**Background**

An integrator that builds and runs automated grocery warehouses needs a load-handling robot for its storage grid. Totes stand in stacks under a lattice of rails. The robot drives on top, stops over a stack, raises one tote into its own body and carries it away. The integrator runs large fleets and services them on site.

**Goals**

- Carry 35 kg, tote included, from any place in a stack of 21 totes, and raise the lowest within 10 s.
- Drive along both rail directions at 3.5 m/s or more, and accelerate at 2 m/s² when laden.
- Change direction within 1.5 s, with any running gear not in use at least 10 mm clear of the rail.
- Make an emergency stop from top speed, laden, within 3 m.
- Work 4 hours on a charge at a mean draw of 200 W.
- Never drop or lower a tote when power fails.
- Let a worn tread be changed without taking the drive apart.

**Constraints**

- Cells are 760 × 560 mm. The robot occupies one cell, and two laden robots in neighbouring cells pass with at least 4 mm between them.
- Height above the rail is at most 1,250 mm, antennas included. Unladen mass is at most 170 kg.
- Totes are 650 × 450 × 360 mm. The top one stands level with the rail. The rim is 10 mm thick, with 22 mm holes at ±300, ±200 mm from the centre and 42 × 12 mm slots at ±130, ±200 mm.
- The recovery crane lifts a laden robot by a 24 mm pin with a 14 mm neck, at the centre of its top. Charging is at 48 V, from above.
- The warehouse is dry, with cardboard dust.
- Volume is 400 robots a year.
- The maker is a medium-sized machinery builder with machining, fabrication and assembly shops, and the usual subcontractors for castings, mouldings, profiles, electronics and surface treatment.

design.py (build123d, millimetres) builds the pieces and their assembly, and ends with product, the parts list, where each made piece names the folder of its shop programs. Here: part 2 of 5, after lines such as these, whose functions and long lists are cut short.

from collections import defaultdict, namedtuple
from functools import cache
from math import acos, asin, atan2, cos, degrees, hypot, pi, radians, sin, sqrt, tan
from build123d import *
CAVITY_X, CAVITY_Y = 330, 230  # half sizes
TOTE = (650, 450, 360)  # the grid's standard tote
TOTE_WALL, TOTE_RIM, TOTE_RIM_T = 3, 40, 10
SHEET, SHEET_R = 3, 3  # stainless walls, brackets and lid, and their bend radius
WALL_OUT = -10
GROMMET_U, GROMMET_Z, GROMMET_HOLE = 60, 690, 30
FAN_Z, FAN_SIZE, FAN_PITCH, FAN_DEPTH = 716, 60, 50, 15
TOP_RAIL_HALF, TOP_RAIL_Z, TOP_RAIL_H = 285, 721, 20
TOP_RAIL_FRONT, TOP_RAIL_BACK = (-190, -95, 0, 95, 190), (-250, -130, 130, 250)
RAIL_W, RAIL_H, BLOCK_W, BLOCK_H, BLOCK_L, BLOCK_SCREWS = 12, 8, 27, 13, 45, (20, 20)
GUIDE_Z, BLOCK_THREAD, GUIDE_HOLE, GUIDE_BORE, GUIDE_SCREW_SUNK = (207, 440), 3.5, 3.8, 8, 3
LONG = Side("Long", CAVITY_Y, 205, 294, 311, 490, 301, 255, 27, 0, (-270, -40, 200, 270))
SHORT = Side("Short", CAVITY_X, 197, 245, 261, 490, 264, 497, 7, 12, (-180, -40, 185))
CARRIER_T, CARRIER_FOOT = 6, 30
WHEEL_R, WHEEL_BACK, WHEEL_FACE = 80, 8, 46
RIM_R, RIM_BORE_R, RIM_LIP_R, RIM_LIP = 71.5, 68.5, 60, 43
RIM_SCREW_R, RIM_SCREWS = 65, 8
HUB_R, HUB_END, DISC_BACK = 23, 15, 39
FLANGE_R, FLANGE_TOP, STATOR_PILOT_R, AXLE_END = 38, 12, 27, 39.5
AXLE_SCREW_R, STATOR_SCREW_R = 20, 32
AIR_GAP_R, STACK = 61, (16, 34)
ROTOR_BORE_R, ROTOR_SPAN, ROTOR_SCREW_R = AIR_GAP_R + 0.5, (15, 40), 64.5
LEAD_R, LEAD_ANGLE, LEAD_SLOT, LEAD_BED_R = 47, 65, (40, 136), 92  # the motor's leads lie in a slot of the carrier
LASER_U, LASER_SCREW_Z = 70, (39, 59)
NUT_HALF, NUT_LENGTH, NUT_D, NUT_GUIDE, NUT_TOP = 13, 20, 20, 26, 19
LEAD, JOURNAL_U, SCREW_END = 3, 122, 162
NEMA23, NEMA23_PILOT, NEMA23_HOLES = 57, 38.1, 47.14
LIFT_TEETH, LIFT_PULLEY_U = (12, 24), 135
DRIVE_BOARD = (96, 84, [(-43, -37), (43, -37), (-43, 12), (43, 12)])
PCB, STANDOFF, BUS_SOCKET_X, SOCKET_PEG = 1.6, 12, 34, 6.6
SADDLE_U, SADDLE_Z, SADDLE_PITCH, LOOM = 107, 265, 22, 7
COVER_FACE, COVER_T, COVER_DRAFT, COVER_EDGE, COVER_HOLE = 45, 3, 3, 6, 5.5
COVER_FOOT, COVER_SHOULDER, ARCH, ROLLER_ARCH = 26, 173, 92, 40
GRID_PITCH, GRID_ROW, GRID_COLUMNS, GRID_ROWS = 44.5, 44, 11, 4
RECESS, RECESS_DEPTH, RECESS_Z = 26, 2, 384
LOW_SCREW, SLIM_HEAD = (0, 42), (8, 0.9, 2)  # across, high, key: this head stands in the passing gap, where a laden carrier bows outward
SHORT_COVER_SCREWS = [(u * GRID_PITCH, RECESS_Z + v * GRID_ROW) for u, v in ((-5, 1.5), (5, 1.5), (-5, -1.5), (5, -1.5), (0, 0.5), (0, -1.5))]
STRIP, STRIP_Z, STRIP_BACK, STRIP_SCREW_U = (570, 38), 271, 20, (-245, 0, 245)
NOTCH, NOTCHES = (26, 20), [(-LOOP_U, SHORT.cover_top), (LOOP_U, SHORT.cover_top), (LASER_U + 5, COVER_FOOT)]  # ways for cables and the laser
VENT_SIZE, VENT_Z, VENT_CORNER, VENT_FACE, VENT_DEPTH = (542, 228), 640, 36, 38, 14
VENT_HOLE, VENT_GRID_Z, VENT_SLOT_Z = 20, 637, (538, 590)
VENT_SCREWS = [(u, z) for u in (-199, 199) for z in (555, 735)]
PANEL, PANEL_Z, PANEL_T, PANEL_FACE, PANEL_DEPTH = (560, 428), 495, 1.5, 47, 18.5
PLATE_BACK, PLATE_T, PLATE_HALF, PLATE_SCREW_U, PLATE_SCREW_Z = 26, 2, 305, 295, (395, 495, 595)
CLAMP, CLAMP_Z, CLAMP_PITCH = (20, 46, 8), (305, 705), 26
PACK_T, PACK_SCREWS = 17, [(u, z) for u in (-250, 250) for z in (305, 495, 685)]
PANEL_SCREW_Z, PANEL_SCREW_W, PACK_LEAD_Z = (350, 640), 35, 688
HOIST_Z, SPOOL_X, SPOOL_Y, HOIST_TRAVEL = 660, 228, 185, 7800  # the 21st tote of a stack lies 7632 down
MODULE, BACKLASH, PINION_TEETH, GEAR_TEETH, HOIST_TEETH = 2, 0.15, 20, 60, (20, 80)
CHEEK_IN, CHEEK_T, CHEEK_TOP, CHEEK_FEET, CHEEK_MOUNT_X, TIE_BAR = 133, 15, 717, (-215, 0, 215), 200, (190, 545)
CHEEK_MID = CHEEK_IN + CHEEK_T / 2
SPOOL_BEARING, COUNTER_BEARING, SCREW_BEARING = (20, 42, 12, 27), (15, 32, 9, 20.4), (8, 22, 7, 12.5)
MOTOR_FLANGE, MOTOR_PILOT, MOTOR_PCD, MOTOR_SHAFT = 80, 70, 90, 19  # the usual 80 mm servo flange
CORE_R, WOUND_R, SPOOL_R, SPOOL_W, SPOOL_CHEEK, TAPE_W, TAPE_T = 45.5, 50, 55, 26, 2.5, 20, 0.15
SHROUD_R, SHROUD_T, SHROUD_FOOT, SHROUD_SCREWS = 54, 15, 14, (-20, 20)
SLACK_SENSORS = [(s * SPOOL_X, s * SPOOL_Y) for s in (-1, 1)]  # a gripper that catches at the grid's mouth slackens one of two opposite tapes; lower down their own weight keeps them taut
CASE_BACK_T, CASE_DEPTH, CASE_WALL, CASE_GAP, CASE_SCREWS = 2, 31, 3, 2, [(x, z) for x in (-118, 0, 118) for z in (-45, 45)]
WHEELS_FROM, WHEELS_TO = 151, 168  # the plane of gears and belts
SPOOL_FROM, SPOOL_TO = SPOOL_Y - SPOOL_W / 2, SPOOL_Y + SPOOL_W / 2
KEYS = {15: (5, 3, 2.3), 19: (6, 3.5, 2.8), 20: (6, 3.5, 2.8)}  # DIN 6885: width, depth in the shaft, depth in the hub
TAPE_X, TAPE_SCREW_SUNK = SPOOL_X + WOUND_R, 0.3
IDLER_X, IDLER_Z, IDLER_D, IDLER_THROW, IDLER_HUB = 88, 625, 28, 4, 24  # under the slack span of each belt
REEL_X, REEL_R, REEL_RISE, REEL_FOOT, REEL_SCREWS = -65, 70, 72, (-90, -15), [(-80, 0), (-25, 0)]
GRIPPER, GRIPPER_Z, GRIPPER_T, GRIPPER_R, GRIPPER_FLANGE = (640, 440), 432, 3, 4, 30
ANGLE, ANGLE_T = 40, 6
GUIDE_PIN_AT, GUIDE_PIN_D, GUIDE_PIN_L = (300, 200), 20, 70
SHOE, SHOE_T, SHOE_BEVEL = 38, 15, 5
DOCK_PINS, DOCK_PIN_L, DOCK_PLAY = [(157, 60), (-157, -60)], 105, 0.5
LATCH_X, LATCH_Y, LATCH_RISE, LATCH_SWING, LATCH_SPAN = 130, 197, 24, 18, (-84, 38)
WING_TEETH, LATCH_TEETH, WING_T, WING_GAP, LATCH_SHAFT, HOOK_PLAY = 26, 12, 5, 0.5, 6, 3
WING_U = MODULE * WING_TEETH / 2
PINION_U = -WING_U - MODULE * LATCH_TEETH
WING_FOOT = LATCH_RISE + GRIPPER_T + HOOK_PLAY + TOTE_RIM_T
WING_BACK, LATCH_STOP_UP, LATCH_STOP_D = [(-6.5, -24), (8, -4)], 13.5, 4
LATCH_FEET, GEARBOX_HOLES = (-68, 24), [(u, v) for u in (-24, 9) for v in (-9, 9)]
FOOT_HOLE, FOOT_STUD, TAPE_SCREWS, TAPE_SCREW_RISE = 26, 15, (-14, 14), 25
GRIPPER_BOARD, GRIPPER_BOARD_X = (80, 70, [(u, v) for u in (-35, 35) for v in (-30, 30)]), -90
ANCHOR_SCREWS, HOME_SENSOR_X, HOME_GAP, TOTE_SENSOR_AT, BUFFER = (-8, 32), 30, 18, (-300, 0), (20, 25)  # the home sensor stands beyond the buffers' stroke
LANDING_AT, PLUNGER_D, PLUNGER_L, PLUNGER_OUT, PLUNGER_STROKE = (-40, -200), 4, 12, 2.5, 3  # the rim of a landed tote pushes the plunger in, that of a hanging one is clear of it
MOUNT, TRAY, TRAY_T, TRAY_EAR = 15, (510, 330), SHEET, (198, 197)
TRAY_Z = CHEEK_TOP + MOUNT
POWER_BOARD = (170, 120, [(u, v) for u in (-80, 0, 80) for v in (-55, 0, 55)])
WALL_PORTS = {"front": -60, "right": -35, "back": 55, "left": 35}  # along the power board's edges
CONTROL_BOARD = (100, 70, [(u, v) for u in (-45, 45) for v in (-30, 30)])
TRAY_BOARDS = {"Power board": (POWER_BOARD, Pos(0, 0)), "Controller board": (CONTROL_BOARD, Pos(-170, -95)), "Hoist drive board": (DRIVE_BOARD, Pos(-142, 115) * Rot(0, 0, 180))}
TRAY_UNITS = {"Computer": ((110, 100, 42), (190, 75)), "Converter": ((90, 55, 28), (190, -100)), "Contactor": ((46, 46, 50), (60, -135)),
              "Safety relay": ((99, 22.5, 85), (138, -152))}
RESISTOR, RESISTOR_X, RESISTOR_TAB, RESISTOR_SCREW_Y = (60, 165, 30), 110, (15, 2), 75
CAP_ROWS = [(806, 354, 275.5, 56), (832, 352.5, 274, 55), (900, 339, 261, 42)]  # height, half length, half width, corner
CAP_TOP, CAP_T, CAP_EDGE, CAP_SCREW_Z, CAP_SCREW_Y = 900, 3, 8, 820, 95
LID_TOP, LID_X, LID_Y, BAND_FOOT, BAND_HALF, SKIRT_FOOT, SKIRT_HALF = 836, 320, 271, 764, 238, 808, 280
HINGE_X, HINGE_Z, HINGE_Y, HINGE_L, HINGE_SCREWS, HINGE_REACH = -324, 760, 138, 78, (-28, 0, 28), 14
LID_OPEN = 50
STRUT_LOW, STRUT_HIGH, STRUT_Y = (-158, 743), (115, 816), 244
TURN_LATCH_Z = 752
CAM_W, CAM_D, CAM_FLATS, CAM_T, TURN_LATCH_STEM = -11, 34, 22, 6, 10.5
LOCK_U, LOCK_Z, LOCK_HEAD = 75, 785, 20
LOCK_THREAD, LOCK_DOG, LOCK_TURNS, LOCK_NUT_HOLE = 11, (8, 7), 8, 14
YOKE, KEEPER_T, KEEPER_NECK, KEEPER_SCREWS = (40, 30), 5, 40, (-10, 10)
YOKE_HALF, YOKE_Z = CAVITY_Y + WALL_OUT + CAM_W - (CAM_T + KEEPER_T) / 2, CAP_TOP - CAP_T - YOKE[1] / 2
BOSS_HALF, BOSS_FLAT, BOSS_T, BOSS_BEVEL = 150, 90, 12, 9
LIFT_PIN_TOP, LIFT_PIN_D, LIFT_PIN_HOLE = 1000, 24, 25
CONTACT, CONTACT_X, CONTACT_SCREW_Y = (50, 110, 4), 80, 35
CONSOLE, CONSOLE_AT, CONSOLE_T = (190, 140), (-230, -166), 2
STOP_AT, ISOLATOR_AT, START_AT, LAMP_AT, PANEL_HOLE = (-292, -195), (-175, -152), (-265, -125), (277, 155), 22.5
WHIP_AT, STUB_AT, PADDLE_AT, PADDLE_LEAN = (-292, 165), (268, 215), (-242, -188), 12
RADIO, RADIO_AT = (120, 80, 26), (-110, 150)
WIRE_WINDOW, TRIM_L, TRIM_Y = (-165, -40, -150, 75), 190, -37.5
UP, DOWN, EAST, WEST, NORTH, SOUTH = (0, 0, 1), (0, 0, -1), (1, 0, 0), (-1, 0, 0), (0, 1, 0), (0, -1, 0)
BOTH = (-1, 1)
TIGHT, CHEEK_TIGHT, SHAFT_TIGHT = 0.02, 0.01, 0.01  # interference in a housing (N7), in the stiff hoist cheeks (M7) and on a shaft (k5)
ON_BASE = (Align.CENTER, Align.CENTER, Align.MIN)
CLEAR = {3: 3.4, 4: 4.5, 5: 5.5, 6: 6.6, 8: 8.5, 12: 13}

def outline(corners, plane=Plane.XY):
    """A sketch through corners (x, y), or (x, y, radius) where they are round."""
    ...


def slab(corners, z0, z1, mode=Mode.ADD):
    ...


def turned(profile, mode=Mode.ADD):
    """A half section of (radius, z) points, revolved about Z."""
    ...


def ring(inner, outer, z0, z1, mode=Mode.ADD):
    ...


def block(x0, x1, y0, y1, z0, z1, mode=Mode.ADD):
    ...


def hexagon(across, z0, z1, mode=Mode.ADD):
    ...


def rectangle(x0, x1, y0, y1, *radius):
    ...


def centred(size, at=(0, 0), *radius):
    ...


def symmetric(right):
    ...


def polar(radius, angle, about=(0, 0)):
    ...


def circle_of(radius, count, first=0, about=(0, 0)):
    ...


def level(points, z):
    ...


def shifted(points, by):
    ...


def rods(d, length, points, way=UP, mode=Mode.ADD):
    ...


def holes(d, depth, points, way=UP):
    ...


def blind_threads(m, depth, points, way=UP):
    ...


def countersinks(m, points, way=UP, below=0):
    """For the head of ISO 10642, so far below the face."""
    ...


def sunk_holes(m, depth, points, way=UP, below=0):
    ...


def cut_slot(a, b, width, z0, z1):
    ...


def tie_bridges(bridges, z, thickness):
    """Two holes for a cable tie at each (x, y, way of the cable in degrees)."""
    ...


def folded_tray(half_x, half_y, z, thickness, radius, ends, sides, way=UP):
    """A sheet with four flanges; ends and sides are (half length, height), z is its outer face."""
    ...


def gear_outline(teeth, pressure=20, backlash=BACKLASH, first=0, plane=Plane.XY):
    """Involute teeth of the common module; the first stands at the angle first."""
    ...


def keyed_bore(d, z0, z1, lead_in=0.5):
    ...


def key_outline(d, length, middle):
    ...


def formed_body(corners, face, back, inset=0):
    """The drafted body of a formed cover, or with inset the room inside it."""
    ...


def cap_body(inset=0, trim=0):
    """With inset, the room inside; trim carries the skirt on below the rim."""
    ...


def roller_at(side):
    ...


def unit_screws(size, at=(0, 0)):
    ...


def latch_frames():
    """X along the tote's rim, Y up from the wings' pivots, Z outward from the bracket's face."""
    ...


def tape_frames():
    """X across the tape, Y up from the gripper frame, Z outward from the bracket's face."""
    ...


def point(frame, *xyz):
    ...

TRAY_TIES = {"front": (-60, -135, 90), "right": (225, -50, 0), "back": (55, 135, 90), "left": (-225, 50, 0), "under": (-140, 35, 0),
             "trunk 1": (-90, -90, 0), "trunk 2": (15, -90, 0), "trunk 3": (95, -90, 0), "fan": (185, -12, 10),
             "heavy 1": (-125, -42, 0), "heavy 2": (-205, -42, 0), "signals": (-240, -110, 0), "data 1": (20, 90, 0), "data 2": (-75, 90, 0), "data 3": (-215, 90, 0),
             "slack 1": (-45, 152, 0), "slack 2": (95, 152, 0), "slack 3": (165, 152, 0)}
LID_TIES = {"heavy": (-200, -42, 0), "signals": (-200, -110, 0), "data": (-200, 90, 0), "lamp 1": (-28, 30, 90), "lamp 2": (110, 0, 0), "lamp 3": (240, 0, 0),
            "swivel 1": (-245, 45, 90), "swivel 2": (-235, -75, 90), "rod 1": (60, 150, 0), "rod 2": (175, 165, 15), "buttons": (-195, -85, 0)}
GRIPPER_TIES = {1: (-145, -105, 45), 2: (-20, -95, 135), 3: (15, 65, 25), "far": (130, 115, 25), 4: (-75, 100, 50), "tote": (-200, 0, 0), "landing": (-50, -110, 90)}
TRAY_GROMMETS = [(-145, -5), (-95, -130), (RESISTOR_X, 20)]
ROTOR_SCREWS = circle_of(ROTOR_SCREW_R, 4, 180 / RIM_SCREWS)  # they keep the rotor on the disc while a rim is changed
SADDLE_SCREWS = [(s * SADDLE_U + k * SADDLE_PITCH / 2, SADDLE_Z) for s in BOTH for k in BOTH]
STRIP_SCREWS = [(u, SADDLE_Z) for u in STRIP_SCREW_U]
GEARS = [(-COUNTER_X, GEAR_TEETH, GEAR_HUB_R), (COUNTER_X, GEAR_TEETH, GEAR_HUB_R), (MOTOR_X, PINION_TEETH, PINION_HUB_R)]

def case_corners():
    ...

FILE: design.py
@cache
def make_gear_case_back():
    """Narrow gaps round the hubs; sealed bearings lie behind them."""
    with BuildPart() as back:
        slab(case_corners(), 0, CASE_BACK_T)
        for x, _, hub_r in GEARS:
            holes(2 * hub_r + 1, CASE_BACK_T, [(x, 0, 0)])
        holes(CLEAR[5], CASE_BACK_T, level(CASE_SCREWS, 0))
    return back.part


SHROUD_TOP = TRAY_Z - HOIST_Z


@cache
def make_tape_shroud():
    """It hangs from the tray between a spool's flanges, so that a slack tape can't spring off."""
    with BuildPart() as shroud:
        slab(symmetric([(SHROUD_R + 7, SHROUD_FOOT), (SHROUD_R + 7, 32, 15), (SHROUD_SCREWS[1] + 8, SHROUD_TOP)]), 0, SHROUD_T)
        holes(2 * SHROUD_R, SHROUD_T, [(0, 0, 0)])
        holes(CLEAR[8], SHROUD_TOP, [(0, SHROUD_TOP, SHROUD_T / 2)], SOUTH)
        blind_threads(4, 15, [(x, SHROUD_TOP, SHROUD_T / 2) for x in SHROUD_SCREWS], SOUTH)
    return shroud.part


@cache
def make_spool():
    with BuildPart() as spool:
        ring(0, SPOOL_R, 0, SPOOL_W)
        ring(CORE_R, SPOOL_R, SPOOL_CHEEK, SPOOL_W - SPOOL_CHEEK, Mode.SUBTRACT)
        keyed_bore(SPOOL_BEARING[0], 0, SPOOL_W)
        holes(21, SPOOL_W, level(circle_of(29, 6, 30), 0))
        anchor = [(-CORE_R, 0, SPOOL_W / 2)]  # for the tape's punched and dimpled end, under four dead turns
        blind_threads(4, 14, anchor, EAST)
        countersinks(4, anchor, EAST, TAPE_SCREW_SUNK)
    return spool.part


@cache
def make_spool_sleeve():
    with BuildPart() as sleeve:
        length = SPOOL_FROM - CHEEK_IN - SPOOL_BEARING[2] - 1
        ring(0, 15, 0, length)
        keyed_bore(SPOOL_BEARING[0], 0, length)
    return sleeve.part


# ---------------------------------------------------------------- gripper


@cache
def make_gripper_frame():
    half_x, half_y = GRIPPER[0] / 2, GRIPPER[1] / 2
    with BuildPart() as frame:
        folded_tray(half_x, half_y, 0, GRIPPER_T, GRIPPER_R, (TOTE[1] / 2 - SHOE - 0.5, GRIPPER_FLANGE), (TOTE[0] / 2 - SHOE - 0.5, GRIPPER_FLANGE))
        for latch in latch_frames():
            slab(centred((62, WING_T + 3), point(latch, 0, 0, WING_GAP + WING_T / 2), 2), 0, GRIPPER_T, Mode.SUBTRACT)
        feet = lambda frames, row, back: [point(at, u, 0, -back)[:2] for at in frames for u in row]
        holes(CLEAR[5], GRIPPER_T, level(feet(latch_frames(), LATCH_FEET, FOOT_HOLE) + [(x, 0) for x in ANCHOR_SCREWS], 0))
        holes(5, GRIPPER_T, level(feet(tape_frames(), TAPE_SCREWS, FOOT_STUD), 0))  # for flush studs: nothing stands proud over the tote's rim
        holes(CLEAR[6], GRIPPER_T, level(centred([2 * v for v in GUIDE_PIN_AT]) + DOCK_PINS, 0))
        holes(4.2, GRIPPER_T, level(shifted(GRIPPER_BOARD[2], (GRIPPER_BOARD_X, 0)), 0))
        holes(8, GRIPPER_T, level([TOTE_SENSOR_AT, LANDING_AT], 0))
        for s in BOTH:
            slab(rectangle(s * 170, s * 260, 30, 130, 15), 0, GRIPPER_T, Mode.SUBTRACT)
            slab(rectangle(s * 170, s * 260, -130, -30, 15), 0, GRIPPER_T, Mode.SUBTRACT)
        tie_bridges(GRIPPER_TIES, 0, GRIPPER_T)
    return frame.part


@cache
def make_guide_pin():
    r = GUIDE_PIN_D / 2
    with BuildPart() as pin:
        turned([(0, 0), (r, 0), (r, -30), (1, -GUIDE_PIN_L), (0, -GUIDE_PIN_L)])
        blind_threads(6, 15, [(0, 0, 0)], DOWN)
    return pin.part


@cache
def make_docking_pin():
    """It enters the deck, and keeps the raised load from swinging while the robot drives."""
    r = GUIDE_PIN_D / 2
    with BuildPart() as pin:
        turned([(0, 0), (r, 0), (r, DOCK_PIN_L - 30), (3, DOCK_PIN_L), (0, DOCK_PIN_L)])
        blind_threads(6, 15, [(0, 0, 0)])
    return pin.part


SHOE_X, SHOE_Y = (size / 2 - at for size, at in zip(TOTE, GUIDE_PIN_AT))
SHOE_OUTLINE = [(SHOE_X - SHOE, SHOE_Y - SHOE, 6), (SHOE_X, SHOE_Y - SHOE, 6), (SHOE_X, SHOE_Y, 10), (SHOE_X - SHOE, SHOE_Y, 6)]


@cache
def make_corner_shoe():
    """It gives the gripper the tote's outline, so that the grid's uprights guide both alike; the frame's flanges keep it from turning."""
    with BuildPart() as shoe:
        slab(SHOE_OUTLINE, 0, SHOE_T)
        chamfer(shoe.edges().group_by(Axis.Z)[-1], SHOE_BEVEL)
        holes(CLEAR[6], SHOE_T, [(0, 0, 0)])
    return shoe.part


def angle_bar(x0, x1, foot, screws, back, hole):
    block(x0, x1, foot, foot + ANGLE, -ANGLE_T, 0)
    block(x0, x1, foot, foot + ANGLE_T, -ANGLE, 0)
    holes(hole, ANGLE_T, [(u, foot, -back) for u in screws], NORTH)


def latch_stop():
    """The driven wing's back lies on this pin when the hooks are shut; the motor's counts start from it."""
    (x0, y0), (x1, y1) = WING_BACK
    slope = degrees(atan2(y1 - y0, x1 - x0))
    x, y = polar(LATCH_STOP_D / 2, slope - 90, polar(LATCH_STOP_UP, slope, WING_BACK[0]))
    return (-WING_U - x, y)


@cache
def make_latch_bracket():
    with BuildPart() as bracket:
        angle_bar(*LATCH_SPAN, -LATCH_RISE, LATCH_FEET, FOOT_HOLE, 5)
        holes(LATCH_STOP_D - TIGHT, ANGLE_T, level([latch_stop()], 0), DOWN)
        holes(5, ANGLE_T, [(s * WING_U, 0, 0) for s in BOTH], DOWN)
        holes(7, ANGLE_T, [(PINION_U, 0, 0)], DOWN)
        sunk_holes(3, ANGLE_T, level(shifted(GEARBOX_HOLES, (PINION_U, 0)), 0), DOWN)
    return bracket.part


def latch_teeth(teeth, first=0):
    return gear_outline(teeth, 25, 0.3, first)


def toothed_sector(teeth, first, count):
    """So many teeth, from the one at the angle first onward."""
    step = 360 / teeth
    with BuildSketch() as sector:
        add(latch_teeth(teeth, first))
        add(outline([(0, 0)] + [polar(MODULE * teeth, first + step * (k - 0.5)) for k in range(count + 1)]), mode=Mode.INTERSECT)
    return sector.sketch


def latch_wing(driven):
    """The hook lies right under the pivot, so that the tote's weight can't swing it back."""
    step = 360 / WING_TEETH
    first = 180 if driven else 180 - step / 2
    with BuildPart() as wing:
        slab([polar(20, first - step / 2), polar(20, first + 2.5 * step), (-14, -22, 10), (-14, 2 - WING_FOOT, 10), (-10.5, -WING_FOOT - 8, 1), (-4, -WING_FOOT - 8, 2),
              (3, -WING_FOOT - 3, 1), (3, -WING_FOOT, 1), (-6.5, -WING_FOOT, 1), (*WING_BACK[0], 3), (*WING_BACK[1], 6), (8, 8, 7), (-8, 8, 7)], 0, WING_T)
        extrude(toothed_sector(WING_TEETH, first, 3), WING_T, dir=UP)
        if driven:
            extrude(toothed_sector(LATCH_TEETH, -360 / LATCH_TEETH, 4), WING_T, dir=UP)
        holes(6, WING_T, [(0, 0, 0)])
    return wing.part


@cache
def make_driven_wing():
    return latch_wing(True)


@cache
def make_second_wing():
    return latch_wing(False)


def pinion_bore():
    """For the gear motor's 6 mm D shaft, 5.5 over its flat."""
    with BuildSketch() as bore:
        Circle(LATCH_SHAFT / 2)
        with Locations((LATCH_SHAFT - 0.5, 0)):
            Rectangle(LATCH_SHAFT, LATCH_SHAFT, mode=Mode.SUBTRACT)
    return bore.sketch


@cache
def make_latch_pinion():
    with BuildPart() as pinion:
        extrude(latch_teeth(LATCH_TEETH, 180 / LATCH_TEETH), WING_T, dir=UP)
        extrude(pinion_bore(), WING_T, mode=Mode.SUBTRACT)
    return pinion.part


@cache
def make_tape_bracket():
    with BuildPart() as bracket:
        angle_bar(-22, 22, 0, TAPE_SCREWS, FOOT_STUD, CLEAR[5])
        holes(5, ANGLE_T, [(u, TAPE_SCREW_RISE, 0) for u in TAPE_SCREWS], DOWN)
    return bracket.part


@cache
def make_tape_clamp():
    with BuildPart() as clamp:
        slab(centred((44, 28), (0, 0), 3), 0, SHEET)
        holes(CLEAR[5], SHEET, [(u, 0, 0) for u in TAPE_SCREWS])
    return clamp.part


# ---------------------------------------------------------------- covers and battery

VENT_SLOT = rectangle(-GRID_PITCH - 12, -GRID_PITCH + 12, *VENT_SLOT_Z, 5)


def grid(z):
    return [(spot.position.X, z + spot.position.Y) for spot in GridLocations(GRID_PITCH, GRID_ROW, GRID_COLUMNS, GRID_ROWS).local_locations]


def cover_corners(side):
    arch = side.wheel_u - ARCH
    return symmetric([(arch, COVER_FOOT, 12), (arch, COVER_SHOULDER, ARCH - 2), (side.cover_half, COVER_SHOULDER, 20), (side.cover_half, side.cover_top - 1, 25)])


def vent_corners():
    return centred(VENT_SIZE, (0, VENT_Z), VENT_CORNER)


def recesses(size, face):
    with BuildPart() as pits:
        with BuildSketch(Plane.XY.offset(face - RECESS_DEPTH)):
            with Locations((0, RECESS_Z)), GridLocations(GRID_PITCH, GRID_ROW, GRID_COLUMNS, GRID_ROWS):
                Rectangle(size - 2 * RECESS_DEPTH, size - 2 * RECESS_DEPTH)
        extrude(amount=RECESS_DEPTH, taper=-45)
    return pits.part


def cover_room(side, back):
    with BuildPart() as room:
        add(formed_body(cover_corners(side), COVER_FACE, back, COVER_T))
        if side is SHORT:
            add(recesses(RECESS + 2.5, COVER_FACE - COVER_T), mode=Mode.SUBTRACT)
    return room.part


def wheel_cover(side):
    with BuildPart() as cover:
        add(formed_body(cover_corners(side), COVER_FACE, side.cover_back))
        add(cover_room(side, side.cover_back - 1), mode=Mode.SUBTRACT)
        holes(2 * ROLLER_ARCH, COVER_FACE, level([roller_at(side)], 0))
        holes(COVER_HOLE, COVER_FACE, level([LOW_SCREW] + (SHORT_COVER_SCREWS if side is SHORT else []), 0))
        if side is SHORT:
            add(recesses(RECESS, COVER_FACE), mode=Mode.SUBTRACT)
            for at in NOTCHES:
                slab(centred((NOTCH[0], 16), at), 0, NOTCH[1], Mode.SUBTRACT)
    return cover.part


@cache
def make_long_cover():
    return wheel_cover(LONG)


@cache
def make_short_cover():
    return wheel_cover(SHORT)


@cache
def make_cover_strip():
    """It closes the gap between a long cover and the battery, and slides up behind the battery with the wheels."""
    with BuildPart() as strip:
        slab(centred(STRIP, (0, STRIP_Z), 3), 0, PANEL_T)
        holes(CLEAR[4], PANEL_T, level(SADDLE_SCREWS + STRIP_SCREWS, 0))
    return strip.part


@cache
def make_cover_boss():
    with BuildPart() as boss:
        Cylinder(10, COVER_FACE - COVER_T - CARRIER_T, align=ON_BASE)
        blind_threads(4, 12, [(0, 0, 0)])
    return boss.part


@cache
def make_vent_panel():
    back = VENT_FACE - VENT_DEPTH
    with BuildPart() as panel:
        add(formed_body(vent_corners(), VENT_FACE, back))
        add(formed_body(vent_corners(), VENT_FACE, back - 1, COVER_T), mode=Mode.SUBTRACT)
        with BuildSketch(Plane.XY.offset(back)):
            with Locations((0, VENT_GRID_Z)), GridLocations(GRID_PITCH, GRID_ROW, GRID_COLUMNS, GRID_ROWS):
                RectangleRounded(VENT_HOLE, VENT_HOLE, 2.5)
        extrude(amount=VENT_DEPTH, mode=Mode.SUBTRACT)
        slab(VENT_SLOT, back, VENT_FACE, Mode.SUBTRACT)
        holes(COVER_HOLE, VENT_DEPTH, level(VENT_SCREWS, back))
    return panel.part


@cache
def make_battery_plate():
    clamp_z = [z + s * CLAMP_PITCH / 2 for z in CLAMP_Z for s in BOTH]
    with BuildPart() as plate:
        slab(rectangle(-PLATE_HALF, PLATE_HALF, PANEL_Z - PANEL[1] / 2, TOP_RAIL_Z + TOP_RAIL_H / 2, 3), 0, PLATE_T)
        holes(CLEAR[5], PLATE_T, [(s * PLATE_SCREW_U, z, 0) for s in BOTH for z in (*PLATE_SCREW_Z, *clamp_z)])
        holes(CLEAR[5], PLATE_T, [(u, TOP_RAIL_Z, 0) for u in TOP_RAIL_FRONT])
        holes(6.2, PLATE_T, level(PACK_SCREWS, 0))
        holes(24, PLATE_T, [(0, PACK_LEAD_Z, 0)])
        for s in BOTH:
            slab(rectangle(s * 25, s * 220, 330, 630, 25), 0, PLATE_T, Mode.SUBTRACT)
    return plate.part


@cache
def make_battery_panel():
    half_x, half_y = PANEL[0] / 2, PANEL[1] / 2
    with BuildPart() as panel:
        folded_tray(half_x, half_y, PANEL_FACE, PANEL_T, PANEL_T, (half_y - 5, PANEL_DEPTH), (half_x - 5, PANEL_DEPTH), DOWN)
        for s in BOTH:
            holes(CLEAR[3] + 0.4, PANEL_T, [(s * half_x, z - PANEL_Z, PANEL_SCREW_W) for z in PANEL_SCREW_Z], (-s, 0, 0))
    return panel.part


@cache
def make_battery_clamp():
    with BuildPart() as clamp:
        Box(*CLAMP, align=ON_BASE)
        holes(CLEAR[5], CLAMP[2], [(0, s * CLAMP_PITCH / 2, 0) for s in BOTH])
    return clamp.part


# ---------------------------------------------------------------- lid

CONSOLE_HOLES = [STOP_AT, ISOLATOR_AT, START_AT]
CONTACT_SCREWS = centred((2 * CONTACT_X, 2 * CONTACT_SCREW_Y))


@cache
def make_lid_frame():
    under = LID_TOP - SHEET
    with BuildPart() as lid:
        folded_tray(LID_X, LID_Y, LID_TOP, SHEET, SHEET_R, (BAND_HALF, LID_TOP - BAND_FOOT), (SKIRT_HALF, LID_TOP - SKIRT_FOOT), DOWN)
        for window in ((-295, -100, -245, -180), (-295, -195, 115, 240), WIRE_WINDOW, (40, 290, -150, -20), (60, 295, 20, 130), (70, 290, -240, -175)):
            slab(rectangle(*window, 15), under, LID_TOP, Mode.SUBTRACT)
        holes(CLEAR[12], SHEET, [(0, 0, under)])
        holes(CLEAR[4], SHEET, level(unit_screws(RADIO, RADIO_AT), under))
        holes(4, SHEET, [(-LID_X, s * HINGE_Y + u, HINGE_Z + HINGE_REACH) for s in BOTH for u in HINGE_SCREWS], EAST)
        for s in BOTH:
            slab(centred((KEEPER_NECK + 2, KEEPER_T + 1.5), (0, s * (YOKE_HALF + KEEPER_T / 2)), 1), under, LID_TOP, Mode.SUBTRACT)
            holes(4, SHEET, [(s * LID_X, k * CAP_SCREW_Y, CAP_SCREW_Z) for k in BOTH], (-s, 0, 0))
            holes(4, SHEET, [(0, s * LID_Y, CAP_SCREW_Z)], (0, -s, 0))
            holes(5, SHEET, [(STRUT_HIGH[0], s * LID_Y, STRUT_HIGH[1])], (0, -s, 0))
        tie_bridges(LID_TIES, under, SHEET)
    return lid.part


@cache
def make_cap():
    _, half_x, half_y, _ = CAP_ROWS[0]
    with BuildPart() as cap:
        add(cap_body())
        add(cap_body(CAP_T), mode=Mode.SUBTRACT)
        holes(PANEL_HOLE, CAP_T, level(CONSOLE_HOLES + [LAMP_AT], CAP_TOP), DOWN)
        holes(CLEAR[8], CAP_T, level([WHIP_AT, STUB_AT, PADDLE_AT], CAP_TOP), DOWN)
        holes(LIFT_PIN_HOLE, CAP_T, [(0, 0, CAP_TOP)], DOWN)
        holes(CLEAR[6], CAP_T, level(CONTACT_SCREWS, CAP_TOP), DOWN)
        for s in BOTH:
            holes(COVER_HOLE, 6, [(s * half_x, k * CAP_SCREW_Y, CAP_SCREW_Z) for k in BOTH], (-s, 0, 0))
            holes(COVER_HOLE, 6, [(0, s * half_y, CAP_SCREW_Z)], (0, -s, 0))
    return cap.part


BOSS_OUTLINE = symmetric([(BOSS_FLAT, -BOSS_HALF, 25), (BOSS_HALF, -BOSS_FLAT, 25), (BOSS_HALF, BOSS_FLAT, 25), (BOSS_FLAT, BOSS_HALF, 25)])


@cache
def make_charge_boss():
    with BuildPart() as boss:
        slab(BOSS_OUTLINE, 0, BOSS_T)
        chamfer(boss.edges().group_by(Axis.Z)[-1], BOSS_BEVEL)
        holes(LIFT_PIN_HOLE, BOSS_T, [(0, 0, 0)])
        holes(CLEAR[6], BOSS_T, level(CONTACT_SCREWS, 0))
    return boss.part


@cache
def make_charge_contact():
    with BuildPart() as contact:
        slab(centred(CONTACT, (0, 0), 8), 0, CONTACT[2])
        sunk_holes(4, CONTACT[2], [(0, s * CONTACT_SCREW_Y, CONTACT[2]) for s in BOTH], DOWN)
    return contact.part


LIFT_PIN_SEAT, LIFT_PIN_NECK = CAP_TOP - CAP_T, (55, 73)
LIFT_PIN_FOOT, LIFT_PIN_THREAD, LIFT_PIN_FLATS, LIFT_PIN_FLAT_Z, CENTRE_HOLE = -85, 26, 21, (2, 14), 4


@cache
def make_lifting_pin():
    """Its shoulder seats on the yoke, so that its lock nut clamps metal only."""
    top, r = LIFT_PIN_TOP - LIFT_PIN_SEAT, LIFT_PIN_D / 2
    with BuildPart() as pin:
        turned([(0, LIFT_PIN_FOOT + CENTRE_HOLE / 2), (CENTRE_HOLE / 2, LIFT_PIN_FOOT), (4.8, LIFT_PIN_FOOT), (6, LIFT_PIN_FOOT + 1.2), (6, 0), (r, 0), (r, top - 24), (3, top), (0, top)])
        ring(7, r, *LIFT_PIN_NECK, Mode.SUBTRACT)
        for s in BOTH:
            block(s * LIFT_PIN_FLATS / 2, s * r, -r, r, *LIFT_PIN_FLAT_Z, Mode.SUBTRACT)
    return pin.part


@cache
def make_pin_column():
    with BuildPart() as column:
        hexagon(24, 0, YOKE_Z - YOKE[1] / 2 - LID_TOP)
        holes(CLEAR[12], CAP_TOP - LID_TOP, [(0, 0, 0)])
    return column.part


@cache
def make_console_plate():
    with BuildPart() as plate:
        slab(centred(CONSOLE, CONSOLE_AT, 30), 0, CONSOLE_T)
        holes(PANEL_HOLE, CONSOLE_T, level(CONSOLE_HOLES, 0))
        holes(CLEAR[8], CONSOLE_T, level([PADDLE_AT], 0))
    return plate.part


@cache
def make_yoke():
    with BuildPart() as yoke:
        Box(YOKE[0], 2 * YOKE_HALF, YOKE[1])
        holes(CLEAR[12], YOKE[1], [(0, 0, -YOKE[1] / 2)])
        for s in BOTH:
            blind_threads(8, 22, [(x, s * YOKE_HALF, 0) for x in KEEPER_SCREWS], (0, -s, 0))
    return yoke.part


@cache
def make_keeper():
    """The craned robot hangs in its two slots, on the lock screws of a side wall. Its keyhole passes the cam edgewise, and has the play to leave the cam unloaded."""
    throat, z, neck, wing = CAM_FLATS / 2 + 1.5, TURN_LATCH_Z, KEEPER_NECK / 2, LOCK_U + 16
    with BuildPart() as keeper:
        slab(symmetric([(throat, z), (throat, z - 16, 4), (throat + 5, z - 27, 2), (34, z - 27, 10), (wing, LOCK_Z - 14, 10), (wing, LOCK_Z + 12, 10), (neck, LOCK_Z + 34, 15), (neck, YOKE_Z + 14, 3)]), 0, KEEPER_T)
        holes(CAM_D + 1.5, KEEPER_T, [(0, z, 0)])
        for s in BOTH:
            cut_slot((s * LOCK_U - 2, LOCK_Z), (s * LOCK_U + 2, LOCK_Z), LOCK_DOG[0] + 0.4, 0, KEEPER_T)
        holes(9.5, KEEPER_T, [(u, YOKE_Z, 0) for u in KEEPER_SCREWS])  # wide, to set it on the lock screws
    return keeper.part


@cache
def make_turn_latch_cam():
    with BuildPart() as cam:
        with BuildSketch():
            Circle(CAM_D / 2)
            Rectangle(CAM_D + 1, CAM_FLATS, mode=Mode.INTERSECT)
            Rectangle(7.3, 7.3, mode=Mode.SUBTRACT)
        extrude(amount=CAM_T)
    return cam.part


STRUT_EYE = 5
STRUT_POST = STRUT_Y - CAVITY_Y - WALL_OUT + STRUT_EYE / 2 + 0.5
STRUT_COLLAR = STRUT_POST - STRUT_EYE - 1


@cache
def make_strut_post():
    with BuildPart() as post:
        turned([(2.65, 0), (7, 0), (7, STRUT_COLLAR), (3.96, STRUT_COLLAR), (3.96, STRUT_POST - 0.4), (3.56, STRUT_POST), (2.65, STRUT_POST)])
    return post.part


# ---------------------------------------------------------------- electronics

TRAY_SHROUD_SCREWS = [(x + u, y) for x, y in centred((2 * SPOOL_X, 2 * SPOOL_Y)) for u in SHROUD_SCREWS]


@cache
def make_tray():
    with BuildPart() as tray:
        ear = [(TRAY_EAR[0], -TRAY[1] / 2, 8), (TRAY_EAR[0], -TRAY_EAR[1], 5), (TRAY[0] / 2, -TRAY_EAR[1], 5)]
        slab(symmetric(ear + [(x, -y, r) for x, y, r in reversed(ear)]), 0, TRAY_T)
        holes(CLEAR[4], TRAY_T, level(TRAY_SHROUD_SCREWS, 0))
        holes(8, TRAY_T, level(SLACK_SENSORS, 0))
        holes(CLEAR[4], TRAY_T, level(centred((2 * CHEEK_MOUNT_X, 2 * CHEEK_MID)), 0))
        holes(4.2, TRAY_T, [point(at, *p) for board, at in TRAY_BOARDS.values() for p in board[2]])
        holes(CLEAR[4], TRAY_T, level([p for unit in TRAY_UNITS.values() for p in unit_screws(*unit)], 0))
        holes(GROMMET_HOLE, TRAY_T, level(TRAY_GROMMETS, 0))
        tie_bridges(TRAY_TIES, 0, TRAY_T)
    return tray.part


def bare_board(length, width, screws, pegs=()):
    with BuildPart() as board:
        slab(centred((length, width)), 0, PCB)
        holes(3.2, PCB, level(screws, 0))
        if pegs:
            holes(3, PCB, level(pegs, 0))
    return board.part


@cache
def make_drive_board():
    return bare_board(*DRIVE_BOARD, [(s * x, DRIVE_BOARD[1] / 2 - SOCKET_PEG) for s in BOTH for x in (8.4, BUS_SOCKET_X - 4.2, BUS_SOCKET_X + 4.2)])


@cache
def make_hoist_drive_board():
    edge = DRIVE_BOARD[1] / 2
    return bare_board(*DRIVE_BOARD, [p for s in BOTH for p in ((s * 4.2 - BUS_SOCKET_X, edge - SOCKET_PEG), (s * 5.7, edge - SOCKET_PEG))] + [(BUS_SOCKET_X, edge - 4.6)])

@cache
def make_power_board():
    x, y = (size / 2 - SOCKET_PEG for size in POWER_BOARD[:2])
    return bare_board(*POWER_BOARD, [p for u in (-4.2, 4.2) for p in ((WALL_PORTS["front"] + u, -y), (x, WALL_PORTS["right"] + u), (WALL_PORTS["back"] + u, y), (-x, WALL_PORTS["left"] + u))])


@cache
def make_controller_board():
    return bare_board(*CONTROL_BOARD)


@cache
def make_gripper_board():
    return bare_board(*GRIPPER_BOARD)


# ---------------------------------------------------------------- standard parts

HEADS = {"ISO4762": {3: (5.5, 3, 2.5), 4: (7, 4, 3), 5: (8.5, 5, 4), 6: (10, 6, 5), 8: (13, 8, 6)},
         "ISO7380": {3: (5.7, 1.65, 2), 4: (7.6, 2.2, 2.5), 5: (9.5, 2.75, 3), 6: (10.5, 3.3, 4)},
         "ISO10642": {3: (6.72, 1.86, 2), 4: (8.96, 2.48, 2.5), 5: (11.2, 3.1, 3)}}  # across, high, key


@cache
def make_screw(standard, m, length):
    across, high, key = HEADS[standard][m]
    r, tip = across / 2, [(0, -length), (0.38 * m, -length), (m / 2, 0.12 * m - length)]
    head = {"ISO4762": [(m / 2, 0), (r, 0), (r, high), (0, high)],
            "ISO7380": [(m / 2, 0), (r, 0), (r, 0.15 * high), (0.42 * r, high), (0, high)],
            "ISO10642": [(m / 2, -high), (r, 0), (0, 0)]}[standard]
    with BuildPart() as screw:
        turned(tip + head)
        hexagon(key, head[-1][1] - 0.55 * high, head[-1][1], Mode.SUBTRACT)
    return screw.part


@cache
def make_slim_screw(m, length):
    across, high, key = SLIM_HEAD
    with BuildPart() as screw:
        turned([(0, -length), (0.38 * m, -length), (m / 2, 0.12 * m - length), (m / 2, 0), (across / 2, 0), (across / 2, high), (0, high)])
        hexagon(key, high - key, high, Mode.SUBTRACT)
    return screw.part


@cache
def make_shoulder_screw(d, length, m, thread):
    """The shoulder seats on z = 0."""
    r, top = d / 2 - 0.025, length + d / 2 + 1.5
    with BuildPart() as screw:
        turned([(0, -thread), (m / 2, -thread), (m / 2, 0), (r, 0), (r, length), (0.75 * d + 0.5, length), (0.75 * d + 0.5, top), (0, top)])
        hexagon(d / 2, top - 3, top, Mode.SUBTRACT)
    return screw.part


@cache
def make_lock_screw():
    r, dog, tip = LOCK_HEAD / 2, LOCK_DOG[0] / 2, -LOCK_THREAD - LOCK_DOG[1]
    with BuildPart() as screw:
        turned([(0, tip), (dog - 1, tip), (dog, tip + 1), (dog, -LOCK_THREAD), (5, -LOCK_THREAD), (5, 0), (r, 0), (r, 1.5), (4.5, 5.5), (0, 5.5)])
        hexagon(6, 2, 5.5, Mode.SUBTRACT)
    return screw.part


@cache
def make_set_screw(m, length):
    with BuildPart() as screw:
        turned([(0, -length), (0.38 * m, -length), (m / 2, 0.12 * m - length), (m / 2, 0), (0, 0)])
        hexagon(m / 2, -2, 0, Mode.SUBTRACT)
    return screw.part


@cache
def make_nut(m, across, high):
    with BuildPart() as nut:
        hexagon(across, 0, high)
        holes(m, high, [(0, 0, 0)])
    return nut.part


@cache
def make_lock_nut(m, across, metal, high):
    with BuildPart() as nut:
        add(make_nut(m, across, metal))
        ring(m / 2, 0.45 * across, metal, high)
    return nut.part


@cache
def make_clinch_nut(m, hole, shank, across, high):
    with BuildPart() as nut:
        turned([(m / 2, -shank), (hole / 2, -shank), (hole / 2, 0), (across / 2, 0), (across / 2, high), (m / 2, high)])
    return nut.part


@cache
def make_spacer(length, stem):
    with BuildPart() as spacer:
        hexagon(7, 0, length)
        rods(4, stem, [(0, 0, 0)], DOWN)
        holes(4, 10, [(0, 0, length)], DOWN)
    return spacer.part


@cache
def make_ring(bore, outside, width):
    with BuildPart() as part:
        ring(bore / 2, outside / 2, 0, width)
    return part.part


def make_inner_ring(bearing):
    return make_ring(bearing[0], bearing[3], bearing[2])


def make_outer_ring(bearing):
    return make_ring(bearing[3] + 0.1, bearing[1], bearing[2])


@cache
def make_clip(bore, outside, thickness, mouth):
    with BuildPart() as clip:
        ring(bore / 2, outside / 2, 0, thickness)
        block(0, outside, -mouth / 2, mouth / 2, 0, thickness, Mode.SUBTRACT)
    return clip.part


@cache
def make_key(d, length):
    with BuildPart() as key:
        extrude(key_outline(d, length, 0), KEYS[d][0])
    return key.part


@cache
def make_grommet():
    r = GROMMET_HOLE / 2
    with BuildPart() as grommet:
        turned([(r - 2.5, -1.5, 1), (r + 1.5, -1.5), (r + 1.5, 0), (r, 0), (r, SHEET), (r + 1.5, SHEET), (r + 1.5, SHEET + 1.5), (r - 2.5, SHEET + 1.5, 1)])
    return grommet.part


@cache
def make_edge_trim():
    with BuildPart() as trim:
        extrude(outline([(-7, -1.5), (2, -1.5, 1.5), (2, SHEET + 1.5, 1.5), (-7, SHEET + 1.5), (-7, SHEET), (0, SHEET), (0, 0), (-7, 0)], Plane.XZ), TRIM_L / 2, both=True)
    return trim.part


@cache
def make_saddle_clamp():
    r = LOOM / 2
    with BuildPart() as clamp:
        extrude(outline(symmetric([(r, LOOM, r - 0.5), (r, 0), (16, 0), (16, 2), (r + 2, 2), (r + 2, LOOM + 2, r + 1.5)]), Plane.XZ), 5, both=True)
        holes(CLEAR[4], 2, [(s * SADDLE_PITCH / 2, 0, 0) for s in BOTH])
    return clamp.part


# ---------------------------------------------------------------- bought units


@cache
def make_rail(length, screws):
    with BuildPart() as rail:
        block(-length / 2, length / 2, -RAIL_W / 2, RAIL_W / 2, 0, RAIL_H)
        for s in BOTH:
            block(-length / 2, length / 2, s * 5, s * 6, 4.5, 6.5, Mode.SUBTRACT)
        row = range(screws[0], 1 - screws[0], 25)
        holes(3.5, RAIL_H, [(x, 0, 0) for x in row])
        holes(6, 4.5, [(x, 0, RAIL_H) for x in row], DOWN)
    return rail.part


@cache
def make_rail_block():
    half, play = BLOCK_L / 2, 0.03
    with BuildPart() as carriage:
        block(-half, half, -BLOCK_W / 2, BLOCK_W / 2, 3, BLOCK_H)
        block(-half, half, -RAIL_W / 2 - play, RAIL_W / 2 + play, 0, RAIL_H + play, Mode.SUBTRACT)
        for s in BOTH:
            block(-half, half, s * (5 + play), s * 7, 4.5 + play, 6.5 - play)
        holes(3, BLOCK_THREAD, level(centred(BLOCK_SCREWS), BLOCK_H), DOWN)
    return carriage.part


@cache
def make_stator():
    with BuildPart() as stator:
        ring(STATOR_PILOT_R, AIR_GAP_R, *STACK)
        with Locations((0, 0, STACK[0])), PolarLocations(AIR_GAP_R, 24):
            Box(8, 2.5, STACK[1] - STACK[0], align=ON_BASE, mode=Mode.SUBTRACT)
        ring(STATOR_PILOT_R, FLANGE_R, FLANGE_TOP, STACK[0])
        ring(41, AIR_GAP_R - 5, FLANGE_TOP, DISC_BACK - 1.5)  # end windings
        ring(FLANGE_R + 1, RIM_BORE_R - 0.7, WHEEL_BACK + 1.5, FLANGE_TOP)  # the labyrinth's shield
        block(LEAD_R - 5, LEAD_R + 5, -4, 4, 0, WHEEL_BACK + 1.5)  # the leads' grommet
        holes(4, 9, level(circle_of(STATOR_SCREW_R, 3), FLANGE_TOP))
    return stator.part


ROTOR_THREADS = level(circle_of(RIM_SCREW_R, RIM_SCREWS) + ROTOR_SCREWS, ROTOR_SPAN[1])


@cache
def make_rotor():
    with BuildPart() as rotor:
        ring(ROTOR_BORE_R, RIM_BORE_R - 0.04, *ROTOR_SPAN)
        holes(3, 8, ROTOR_THREADS, DOWN)
    return rotor.part


@cache
def make_odometer_encoder():
    with BuildPart() as encoder:
        ring(0, 14, -18, 0)
        holes(6.06, 12, [(0, 0, 0)], DOWN)
        holes(3, 7, level(circle_of(10, 2), 0), DOWN)
    return encoder.part


@cache
def make_laser():
    with BuildPart() as laser:
        slab(rectangle(-5, 15, CARRIER_FOOT + 3, CARRIER_FOOT + 35, 1.5), 0, 12)
        holes(3.4, 12, [(0, z, 0) for z in LASER_SCREW_Z])
    return laser.part


@cache
def make_lead_screw():
    seat, past = (SCREW_BEARING[0] + SHAFT_TIGHT / 2) / 2, JOURNAL_U + 8
    with BuildPart() as screw:
        turned([(0, -past), (seat, -past), (seat, -JOURNAL_U), (6, -JOURNAL_U), (6, JOURNAL_U), (seat, JOURNAL_U), (seat, past), (3.99, past + 1), (3.99, SCREW_END), (0, SCREW_END)])
        block(-4, 4, 3.5, 4, LIFT_PULLEY_U, SCREW_END, Mode.SUBTRACT)
    return screw.part


@cache
def make_lead_nut():
    with BuildPart() as nut:
        ring(6.03, NUT_D / 2 - 0.02, 0, NUT_LENGTH)
        ring(6.03, NUT_D / 2 + 1.5, -3, 0)
    return nut.part


def pulley_radius(teeth):
    """Over the teeth, at 5 mm pitch."""
    return teeth * 5 / (2 * pi) - 0.5


@cache
def make_lift_pulley(teeth):
    r = pulley_radius(teeth)
    with BuildPart() as pulley:
        ring(4.01, 8.5, 0, 8)
        ring(4.01, r, 8, 26)
        if teeth == LIFT_TEETH[0]:
            for z in (7.5, 25.5):
                ring(4.01, r + 2, z, z + 1)
        holes(4, 9, [(0, 0, 4)], NORTH)
    return pulley.part


@cache
def make_hoist_pulley(teeth, bearing, end):
    r, back, top = pulley_radius(teeth), CHEEK_IN + bearing[2] + 1 - WHEELS_FROM, WHEELS_TO - WHEELS_FROM
    with BuildPart() as pulley:
        ring(0, r, 0, top)
        ring(0, bearing[0] * 0.75, back, end - WHEELS_FROM)
        if teeth == HOIST_TEETH[0]:
            for z in (-0.5, top - 0.5):
                ring(r - 2, r + 2.5, z, z + 1)
        else:
            holes(26, top, level(circle_of(38, 6, 30), 0))
        keyed_bore(bearing[0], back, end - WHEELS_FROM)
    return pulley.part


@cache
def make_belt(teeth, centres, width, idler=None):
    """The large pulley stands at the origin, the small one on +X; an idler bears on the back of the lower span."""
    thickness = 1.2
    with BuildPart() as belt:
        for grow, mode in ((thickness, Mode.ADD), (0, Mode.SUBTRACT)):
            small, large = (pulley_radius(t) + grow for t in teeth)
            wheels = [((0, 0), large)] + ([(idler, grow - thickness - IDLER_D / 2)] if idler else []) + [((centres, 0), small)]
            spans = list(zip(wheels, wheels[1:] + wheels[:1]))
            normals = [degrees(atan2(b[1] - a[1], b[0] - a[0]) - acos((ra - rb) / hypot(b[0] - a[0], b[1] - a[1]))) for (a, ra), (b, rb) in spans]
            with BuildSketch():
                with BuildLine():
                    for k, ((a, ra), (b, rb)) in enumerate(spans):
                        wrap = (normals[k] - normals[k - 1]) % (360 if ra > 0 else -360)
                        ThreePointArc(*[polar(ra, normals[k - 1] + wrap * part, a) for part in (0, 0.5, 1)])
                        Line(polar(ra, normals[k], a), polar(rb, normals[k], b))
                make_face()
            extrude(amount=width, dir=UP, mode=mode)
    return belt.part


@cache
def make_tensioner_hub():
    with BuildPart() as hub:
        ring(0, 9, 0, IDLER_HUB - 3.5)
        hexagon(17, IDLER_HUB - 3.5, IDLER_HUB)
        holes(6.4, IDLER_HUB, [(IDLER_THROW, 0, 0)])
    return hub.part


@cache
def make_lift_motor():
    half = NEMA23 / 2
    with BuildPart() as motor:
        slab(centred((NEMA23, NEMA23), (0, 0), 4), -10, 0)
        slab(symmetric([(half - 8, -half), (half, 8 - half), (half, half - 8), (half - 8, half)]), -100, -10)
        ring(0, NEMA23_PILOT / 2, 0, 1.6)
        holes(8.06, 40, [(0, 0, 1.6)], DOWN)
        holes(4, 9, level(centred((NEMA23_HOLES, NEMA23_HOLES)), 0), DOWN)
    return motor.part


@cache
def make_flatted_shaft(d, inside, outside, flat_from):
    with BuildPart() as shaft:
        ring(0, d / 2, -inside, outside)
        block(d / 2 - 0.5, d, -d, d, flat_from, outside, Mode.SUBTRACT)
    return shaft.part


HOIST_MOTOR_L = 165


@cache
def make_hoist_motor():
    half = MOTOR_FLANGE / 2
    with BuildPart() as motor:
        slab(centred((MOTOR_FLANGE, MOTOR_FLANGE), (0, 0), 6), -8, 0)
        slab(symmetric([(half - 25, -half), (half, 25 - half), (half, half - 25), (half - 25, half)]), -HOIST_MOTOR_L, -8)
        ring(0, MOTOR_PILOT / 2 - 0.02, 0, 3)
        holes(25.06, 43, [(0, 0, 3)], DOWN)
        holes(6, 8, level(circle_of(MOTOR_PCD / 2, 4, 45), 0), DOWN)
    return motor.part


@cache
def make_hoist_motor_shaft():
    end = WHEELS_TO - CHEEK_IN - 0.5
    with BuildPart() as shaft:
        ring(0, 12.5, -39.9, 5)
        ring(0, MOTOR_SHAFT / 2, 5, end)
        extrude(key_outline(MOTOR_SHAFT, 25, 20), KEYS[MOTOR_SHAFT][0])
        holes(6, 16, [(0, 0, end)], DOWN)
    return shaft.part


@cache
def make_gear_motor():
    with BuildPart() as motor:
        slab(rectangle(-31, 15, -16, 16, 3), -22, 0)
        rods(24.4, 45, [(-31, 0, -13)], WEST)
        holes(6.06, 15, [(0, 0, 0)], DOWN)
        holes(3, 6, level(GEARBOX_HOLES, 0), DOWN)
    return motor.part


@cache
def make_cable_reel():
    with BuildPart() as reel:
        rods(2 * REEL_R, 44, [(REEL_X, -22, REEL_RISE)], NORTH)
        block(*REEL_FOOT, -18, 18, 0, 30)
        rods(36, 30, [(REEL_X, -22, REEL_RISE)], SOUTH)  # slip ring
        holes(5, 10, level(REEL_SCREWS, 0))
    return reel.part


@cache
def make_cable_anchor():
    with BuildPart() as anchor:
        slab(rectangle(-16, 40, -18, 18, 4), 0, ANGLE)
        holes(5, 9, [(x, 0, 0) for x in ANCHOR_SCREWS])
    return anchor.part


@cache
def make_landing_switch():
    with BuildPart() as switch:
        ring(0, 4, 0, SENSOR_L)
        holes(PLUNGER_D, PLUNGER_L - PLUNGER_OUT + PLUNGER_STROKE, [(0, 0, 0)])
    return switch.part


@cache
def make_landing_plunger():
    r, top = PLUNGER_D / 2 - 0.025, PLUNGER_L - PLUNGER_OUT
    with BuildPart() as plunger:
        turned([(0, -PLUNGER_OUT), (r, -PLUNGER_OUT, 1), (r, top), (0, top)])
    return plunger.part


@cache
def make_rubber_mount(d, high, m, stud, tapped):
    with BuildPart() as mount:
        ring(0, d / 2, 0, high)
        rods(m, stud, [(0, 0, 0)], DOWN)
        if tapped:
            holes(m, 7, [(0, 0, high)], DOWN)
    return mount.part


UNITS = {**TRAY_UNITS, "Radio": (RADIO, RADIO_AT)}
PORTS = {"Computer": {"supply": ("pluggable 3.81 4", SOUTH, -30, (18, 9)), "data": ("RJ45", WEST, 15, (16, 14))},
         "Converter": {"in": ("pluggable 5.08 2", WEST, 16, (12, 9)), "out": ("pluggable 3.81 2", WEST, -8, (10, 9))},
         "Contactor": {"coil": ("JST XH 4", NORTH, 0, (13, 6))},
         "Safety relay": {"terminals": ("pluggable 3.81 8", NORTH, -30, (32, 9))},
         "Radio": {"supply": ("Micro-Fit 2x1", SOUTH, 45, (7, 9)), "data": ("RJ45", SOUTH, 20, (16, 14)),
                   "whip": ("SMA", WEST, 15, (8, 8)), "swivel": ("SMA", WEST, -20, (8, 8)), "rod": ("SMA", EAST, 0, (8, 8))}}  # plug, side, place along it, size
PORT_Z, CONTACTOR_STUDS = 9, [(-11, 0), (11, 0)]


def port_mouth(name, port):
    (length, width, _), (_, (x, y, _), along, _) = UNITS[name][0], PORTS[name][port]
    return (x * (length / 2 + 2) or along, y * (width / 2 + 2) or along, PORT_Z)


@cache
def make_cased_unit(name, fins=0):
    size = UNITS[name][0]
    with BuildPart() as unit:
        slab(centred(size, (0, 0), 3), 0, size[2])
        for port, (_, way, _, (wide, high)) in PORTS[name].items():
            with Locations(Plane(port_mouth(name, port), x_dir=UP, z_dir=way)):
                Box(high, wide, 3, align=(Align.CENTER, Align.CENTER, Align.MAX))
        if name == "Contactor":
            rods(5, 10, level(CONTACTOR_STUDS, size[2]))
        if fins:
            with Locations((0, 0, size[2])), GridLocations(0, size[1] / (fins + 1), 1, fins):
                Box(size[0], 5, 10, mode=Mode.SUBTRACT)
        holes(4, 8, level(unit_screws(size), 0))
    return unit.part


@cache
def make_braking_resistor():
    with BuildPart() as resistor:
        slab(centred(RESISTOR), 0, RESISTOR_TAB[1])
        slab(centred((RESISTOR[0], RESISTOR[1] - 2 * RESISTOR_TAB[0])), 0, RESISTOR[2])
        holes(CLEAR[5], RESISTOR_TAB[1], [(0, s * RESISTOR_SCREW_Y, 0) for s in BOTH])
    return resistor.part


@cache
def make_fan():
    with BuildPart() as fan:
        slab(centred((FAN_SIZE, FAN_SIZE), (0, 0), 4), 0, FAN_DEPTH)
        ring(13, FAN_SIZE / 2 - 2, 0, FAN_DEPTH, Mode.SUBTRACT)
        with Locations((0, 0, FAN_DEPTH / 2)), PolarLocations(20, 7):
            Box(17, 12, 1.2, rotation=(40, 0, 0))
        holes(CLEAR[4], FAN_DEPTH, level(centred((FAN_PITCH, FAN_PITCH)), 0))
    return fan.part


PACK = (PANEL[0] - 2 * PANEL_T - 0.4, PANEL[1] - 2 * PANEL_T - 2)


@cache
def make_battery_pack():
    back = PLATE_BACK + PLATE_T
    with BuildPart() as pack:
        slab(centred(PACK, (0, PANEL_Z), 6), back, back + PACK_T)
        chamfer(pack.edges().group_by(Axis.Z)[-1], 1.5)
        holes(5, 8, level(PACK_SCREWS, back))
        for s in BOTH:
            holes(3, 8, [(s * PACK[0] / 2, z, PANEL_SCREW_W) for z in PANEL_SCREW_Z], (-s, 0, 0))
    return pack.part


@cache
def make_hinge_leaf(upper):
    """The pin lies along Z, the leaf toward +Y or -Y."""
    s, half, third = 1 if upper else -1, HINGE_L / 2, HINGE_L / 6
    seat = -LID_X - HINGE_X
    with BuildPart() as leaf:
        block(seat - 2, seat, s * 4.2, s * 21, -half, half)
        for z0, z1 in [(0.1 - third, third - 0.1)] if upper else [(-half, -third), (third, half)]:
            ring(0, 3.8, z0, z1)
            block(seat - 2, seat - 0.5, 0, s * 4.2, z0, z1)
        rods(3.06 if upper else 3, HINGE_L, [(0, 0, -half)], UP, Mode.SUBTRACT if upper else Mode.ADD)
        holes(CLEAR[4], 2, [(seat, s * HINGE_REACH, z) for z in HINGE_SCREWS], WEST)
    return leaf.part


def strut_length(opening):
    dx, dz = STRUT_HIGH[0] - HINGE_X, STRUT_HIGH[1] - HINGE_Z
    x, z = polar(hypot(dx, dz), degrees(atan2(dz, dx)) + opening, (HINGE_X, HINGE_Z))
    return hypot(x - STRUT_LOW[0], z - STRUT_LOW[1])


STRUT_BARE = 105  # the rod that shows with the lid shut
PISTON_AT = STRUT_BARE + 12 + strut_length(LID_OPEN) - strut_length(0)


def strut_eye(x):
    rods(16, STRUT_EYE, [(x, 0, -STRUT_EYE / 2)])
    holes(8, STRUT_EYE, [(x, 0, -STRUT_EYE / 2)])


@cache
def make_strut_rod():
    with BuildPart() as rod:
        block(5, 12, -5, 5, -STRUT_EYE / 2, STRUT_EYE / 2)
        rods(12, 14, [(10, 0, 0)], EAST)
        rods(8, PISTON_AT - 24, [(24, 0, 0)], EAST)
        rods(15.9, 8, [(PISTON_AT, 0, 0)], EAST)
        strut_eye(0)
    return rod.part


@cache
def make_strut_tube():
    end = strut_length(0)
    with BuildPart() as tube:
        rods(19, end - 12 - STRUT_BARE, [(STRUT_BARE, 0, 0)], EAST)
        holes(8.1, 12, [(STRUT_BARE, 0, 0)], EAST)
        holes(16, end - 30 - STRUT_BARE, [(STRUT_BARE + 12, 0, 0)], EAST)
        block(end - 13, end - 5, -5, 5, -STRUT_EYE / 2, STRUT_EYE / 2)
        strut_eye(end)
    return tube.part


@cache
def make_turn_latch_housing():
    with BuildPart() as housing:
        turned([(5.03, -TURN_LATCH_STEM), (11, -TURN_LATCH_STEM), (11, 0), (14, 0), (14, 3), (5.03, 3)])
    return housing.part


@cache
def make_turn_latch_knob():
    with BuildPart() as knob:
        slab([(-36, -7, 6), (16, -19, 14), (16, 19, 14), (-36, 7, 6)], 3.1, 13)
        fillet(knob.edges().group_by(Axis.Z)[-1], 3)
        holes(10, 3, [(0, 0, 13)], DOWN)
        ring(0, 5, CAM_W, 3.1)
        block(-3.5, 3.5, -3.5, 3.5, CAM_W - CAM_T + 0.2, CAM_W)
        holes(5, 9, [(0, 0, CAM_W - CAM_T)])
    return knob.part


def panel_stem(head):
    """Panel units have an M22 stem."""
    turned([(0, -16), (11, -16), (11, 0), *head])


@cache
def make_stop_button():
    with BuildPart() as button:
        panel_stem([(15, 0), (15, 12), (20, 14), (20, 26, 4), (0, 27)])
    return button.part


@cache
def make_start_button():
    with BuildPart() as button:
        panel_stem([(15, 0), (15, 10, 2), (0, 10)])
    return button.part


@cache
def make_isolator_handle():
    with BuildPart() as handle:
        panel_stem([(26, 0), (26, 12, 3), (16, 14), (16, 20), (0, 20)])
        slab(centred((72, 22), (0, 0), 8), 14, 39)
        fillet(handle.edges().group_by(Axis.Z)[-1], 4)
    return handle.part


@cache
def make_contact_block(size):
    with BuildPart() as contacts:
        slab(centred(size, (0, 0), 4), -size[2], 0)
        holes(22, 13, [(0, 0, 0)], DOWN)
    return contacts.part


@cache
def make_lamp():
    with BuildPart() as lamp:
        panel_stem([(28, 0), (28, 6), (26, 6), (25, 28, 21), (0, 28)])
    return lamp.part


ANTENNA_STEM = [(0, -14), (4, -14), (4, 0)]


@cache
def make_rod_antenna(height, r):
    with BuildPart() as antenna:
        turned(ANTENNA_STEM + [(9, 0), (9, 3), (7.5, 4), (7.5, 36), (6, 40), (6, 60), (r, 75), (r, height, r - 1), (0, height)])
    return antenna.part


@cache
def make_swivel_antenna():
    with BuildPart() as antenna:
        turned(ANTENNA_STEM + [(7, 0), (7, 22), (0, 22)])
        with Locations(Location((0, 0, 24), (0, PADDLE_LEAN, 0))):
            Sphere(7.5)
            Cone(7, 4, 168, align=ON_BASE)
    return antenna.part


@cache
def make_tote():
    length, width, height = TOTE
    with BuildPart() as tote:
        slab(centred(TOTE, (0, 0), 10), -height, 0)
        slab(centred((length - 2 * TOTE_WALL, width - 2 * TOTE_WALL), (0, 0), 7), TOTE_WALL - height, -TOTE_RIM_T, Mode.SUBTRACT)
        slab(centred((length - 2 * TOTE_RIM, width - 2 * TOTE_RIM), (0, 0), 10), -TOTE_RIM_T, 0, Mode.SUBTRACT)
        holes(GUIDE_PIN_D + 2, TOTE_RIM_T, level(centred([2 * v for v in GUIDE_PIN_AT]), 0), DOWN)
        for latch in latch_frames():
            slab(centred((42, 12), point(latch, 0, 0, WING_GAP + WING_T / 2)), -TOTE_RIM_T, 0, Mode.SUBTRACT)
    return tote.part
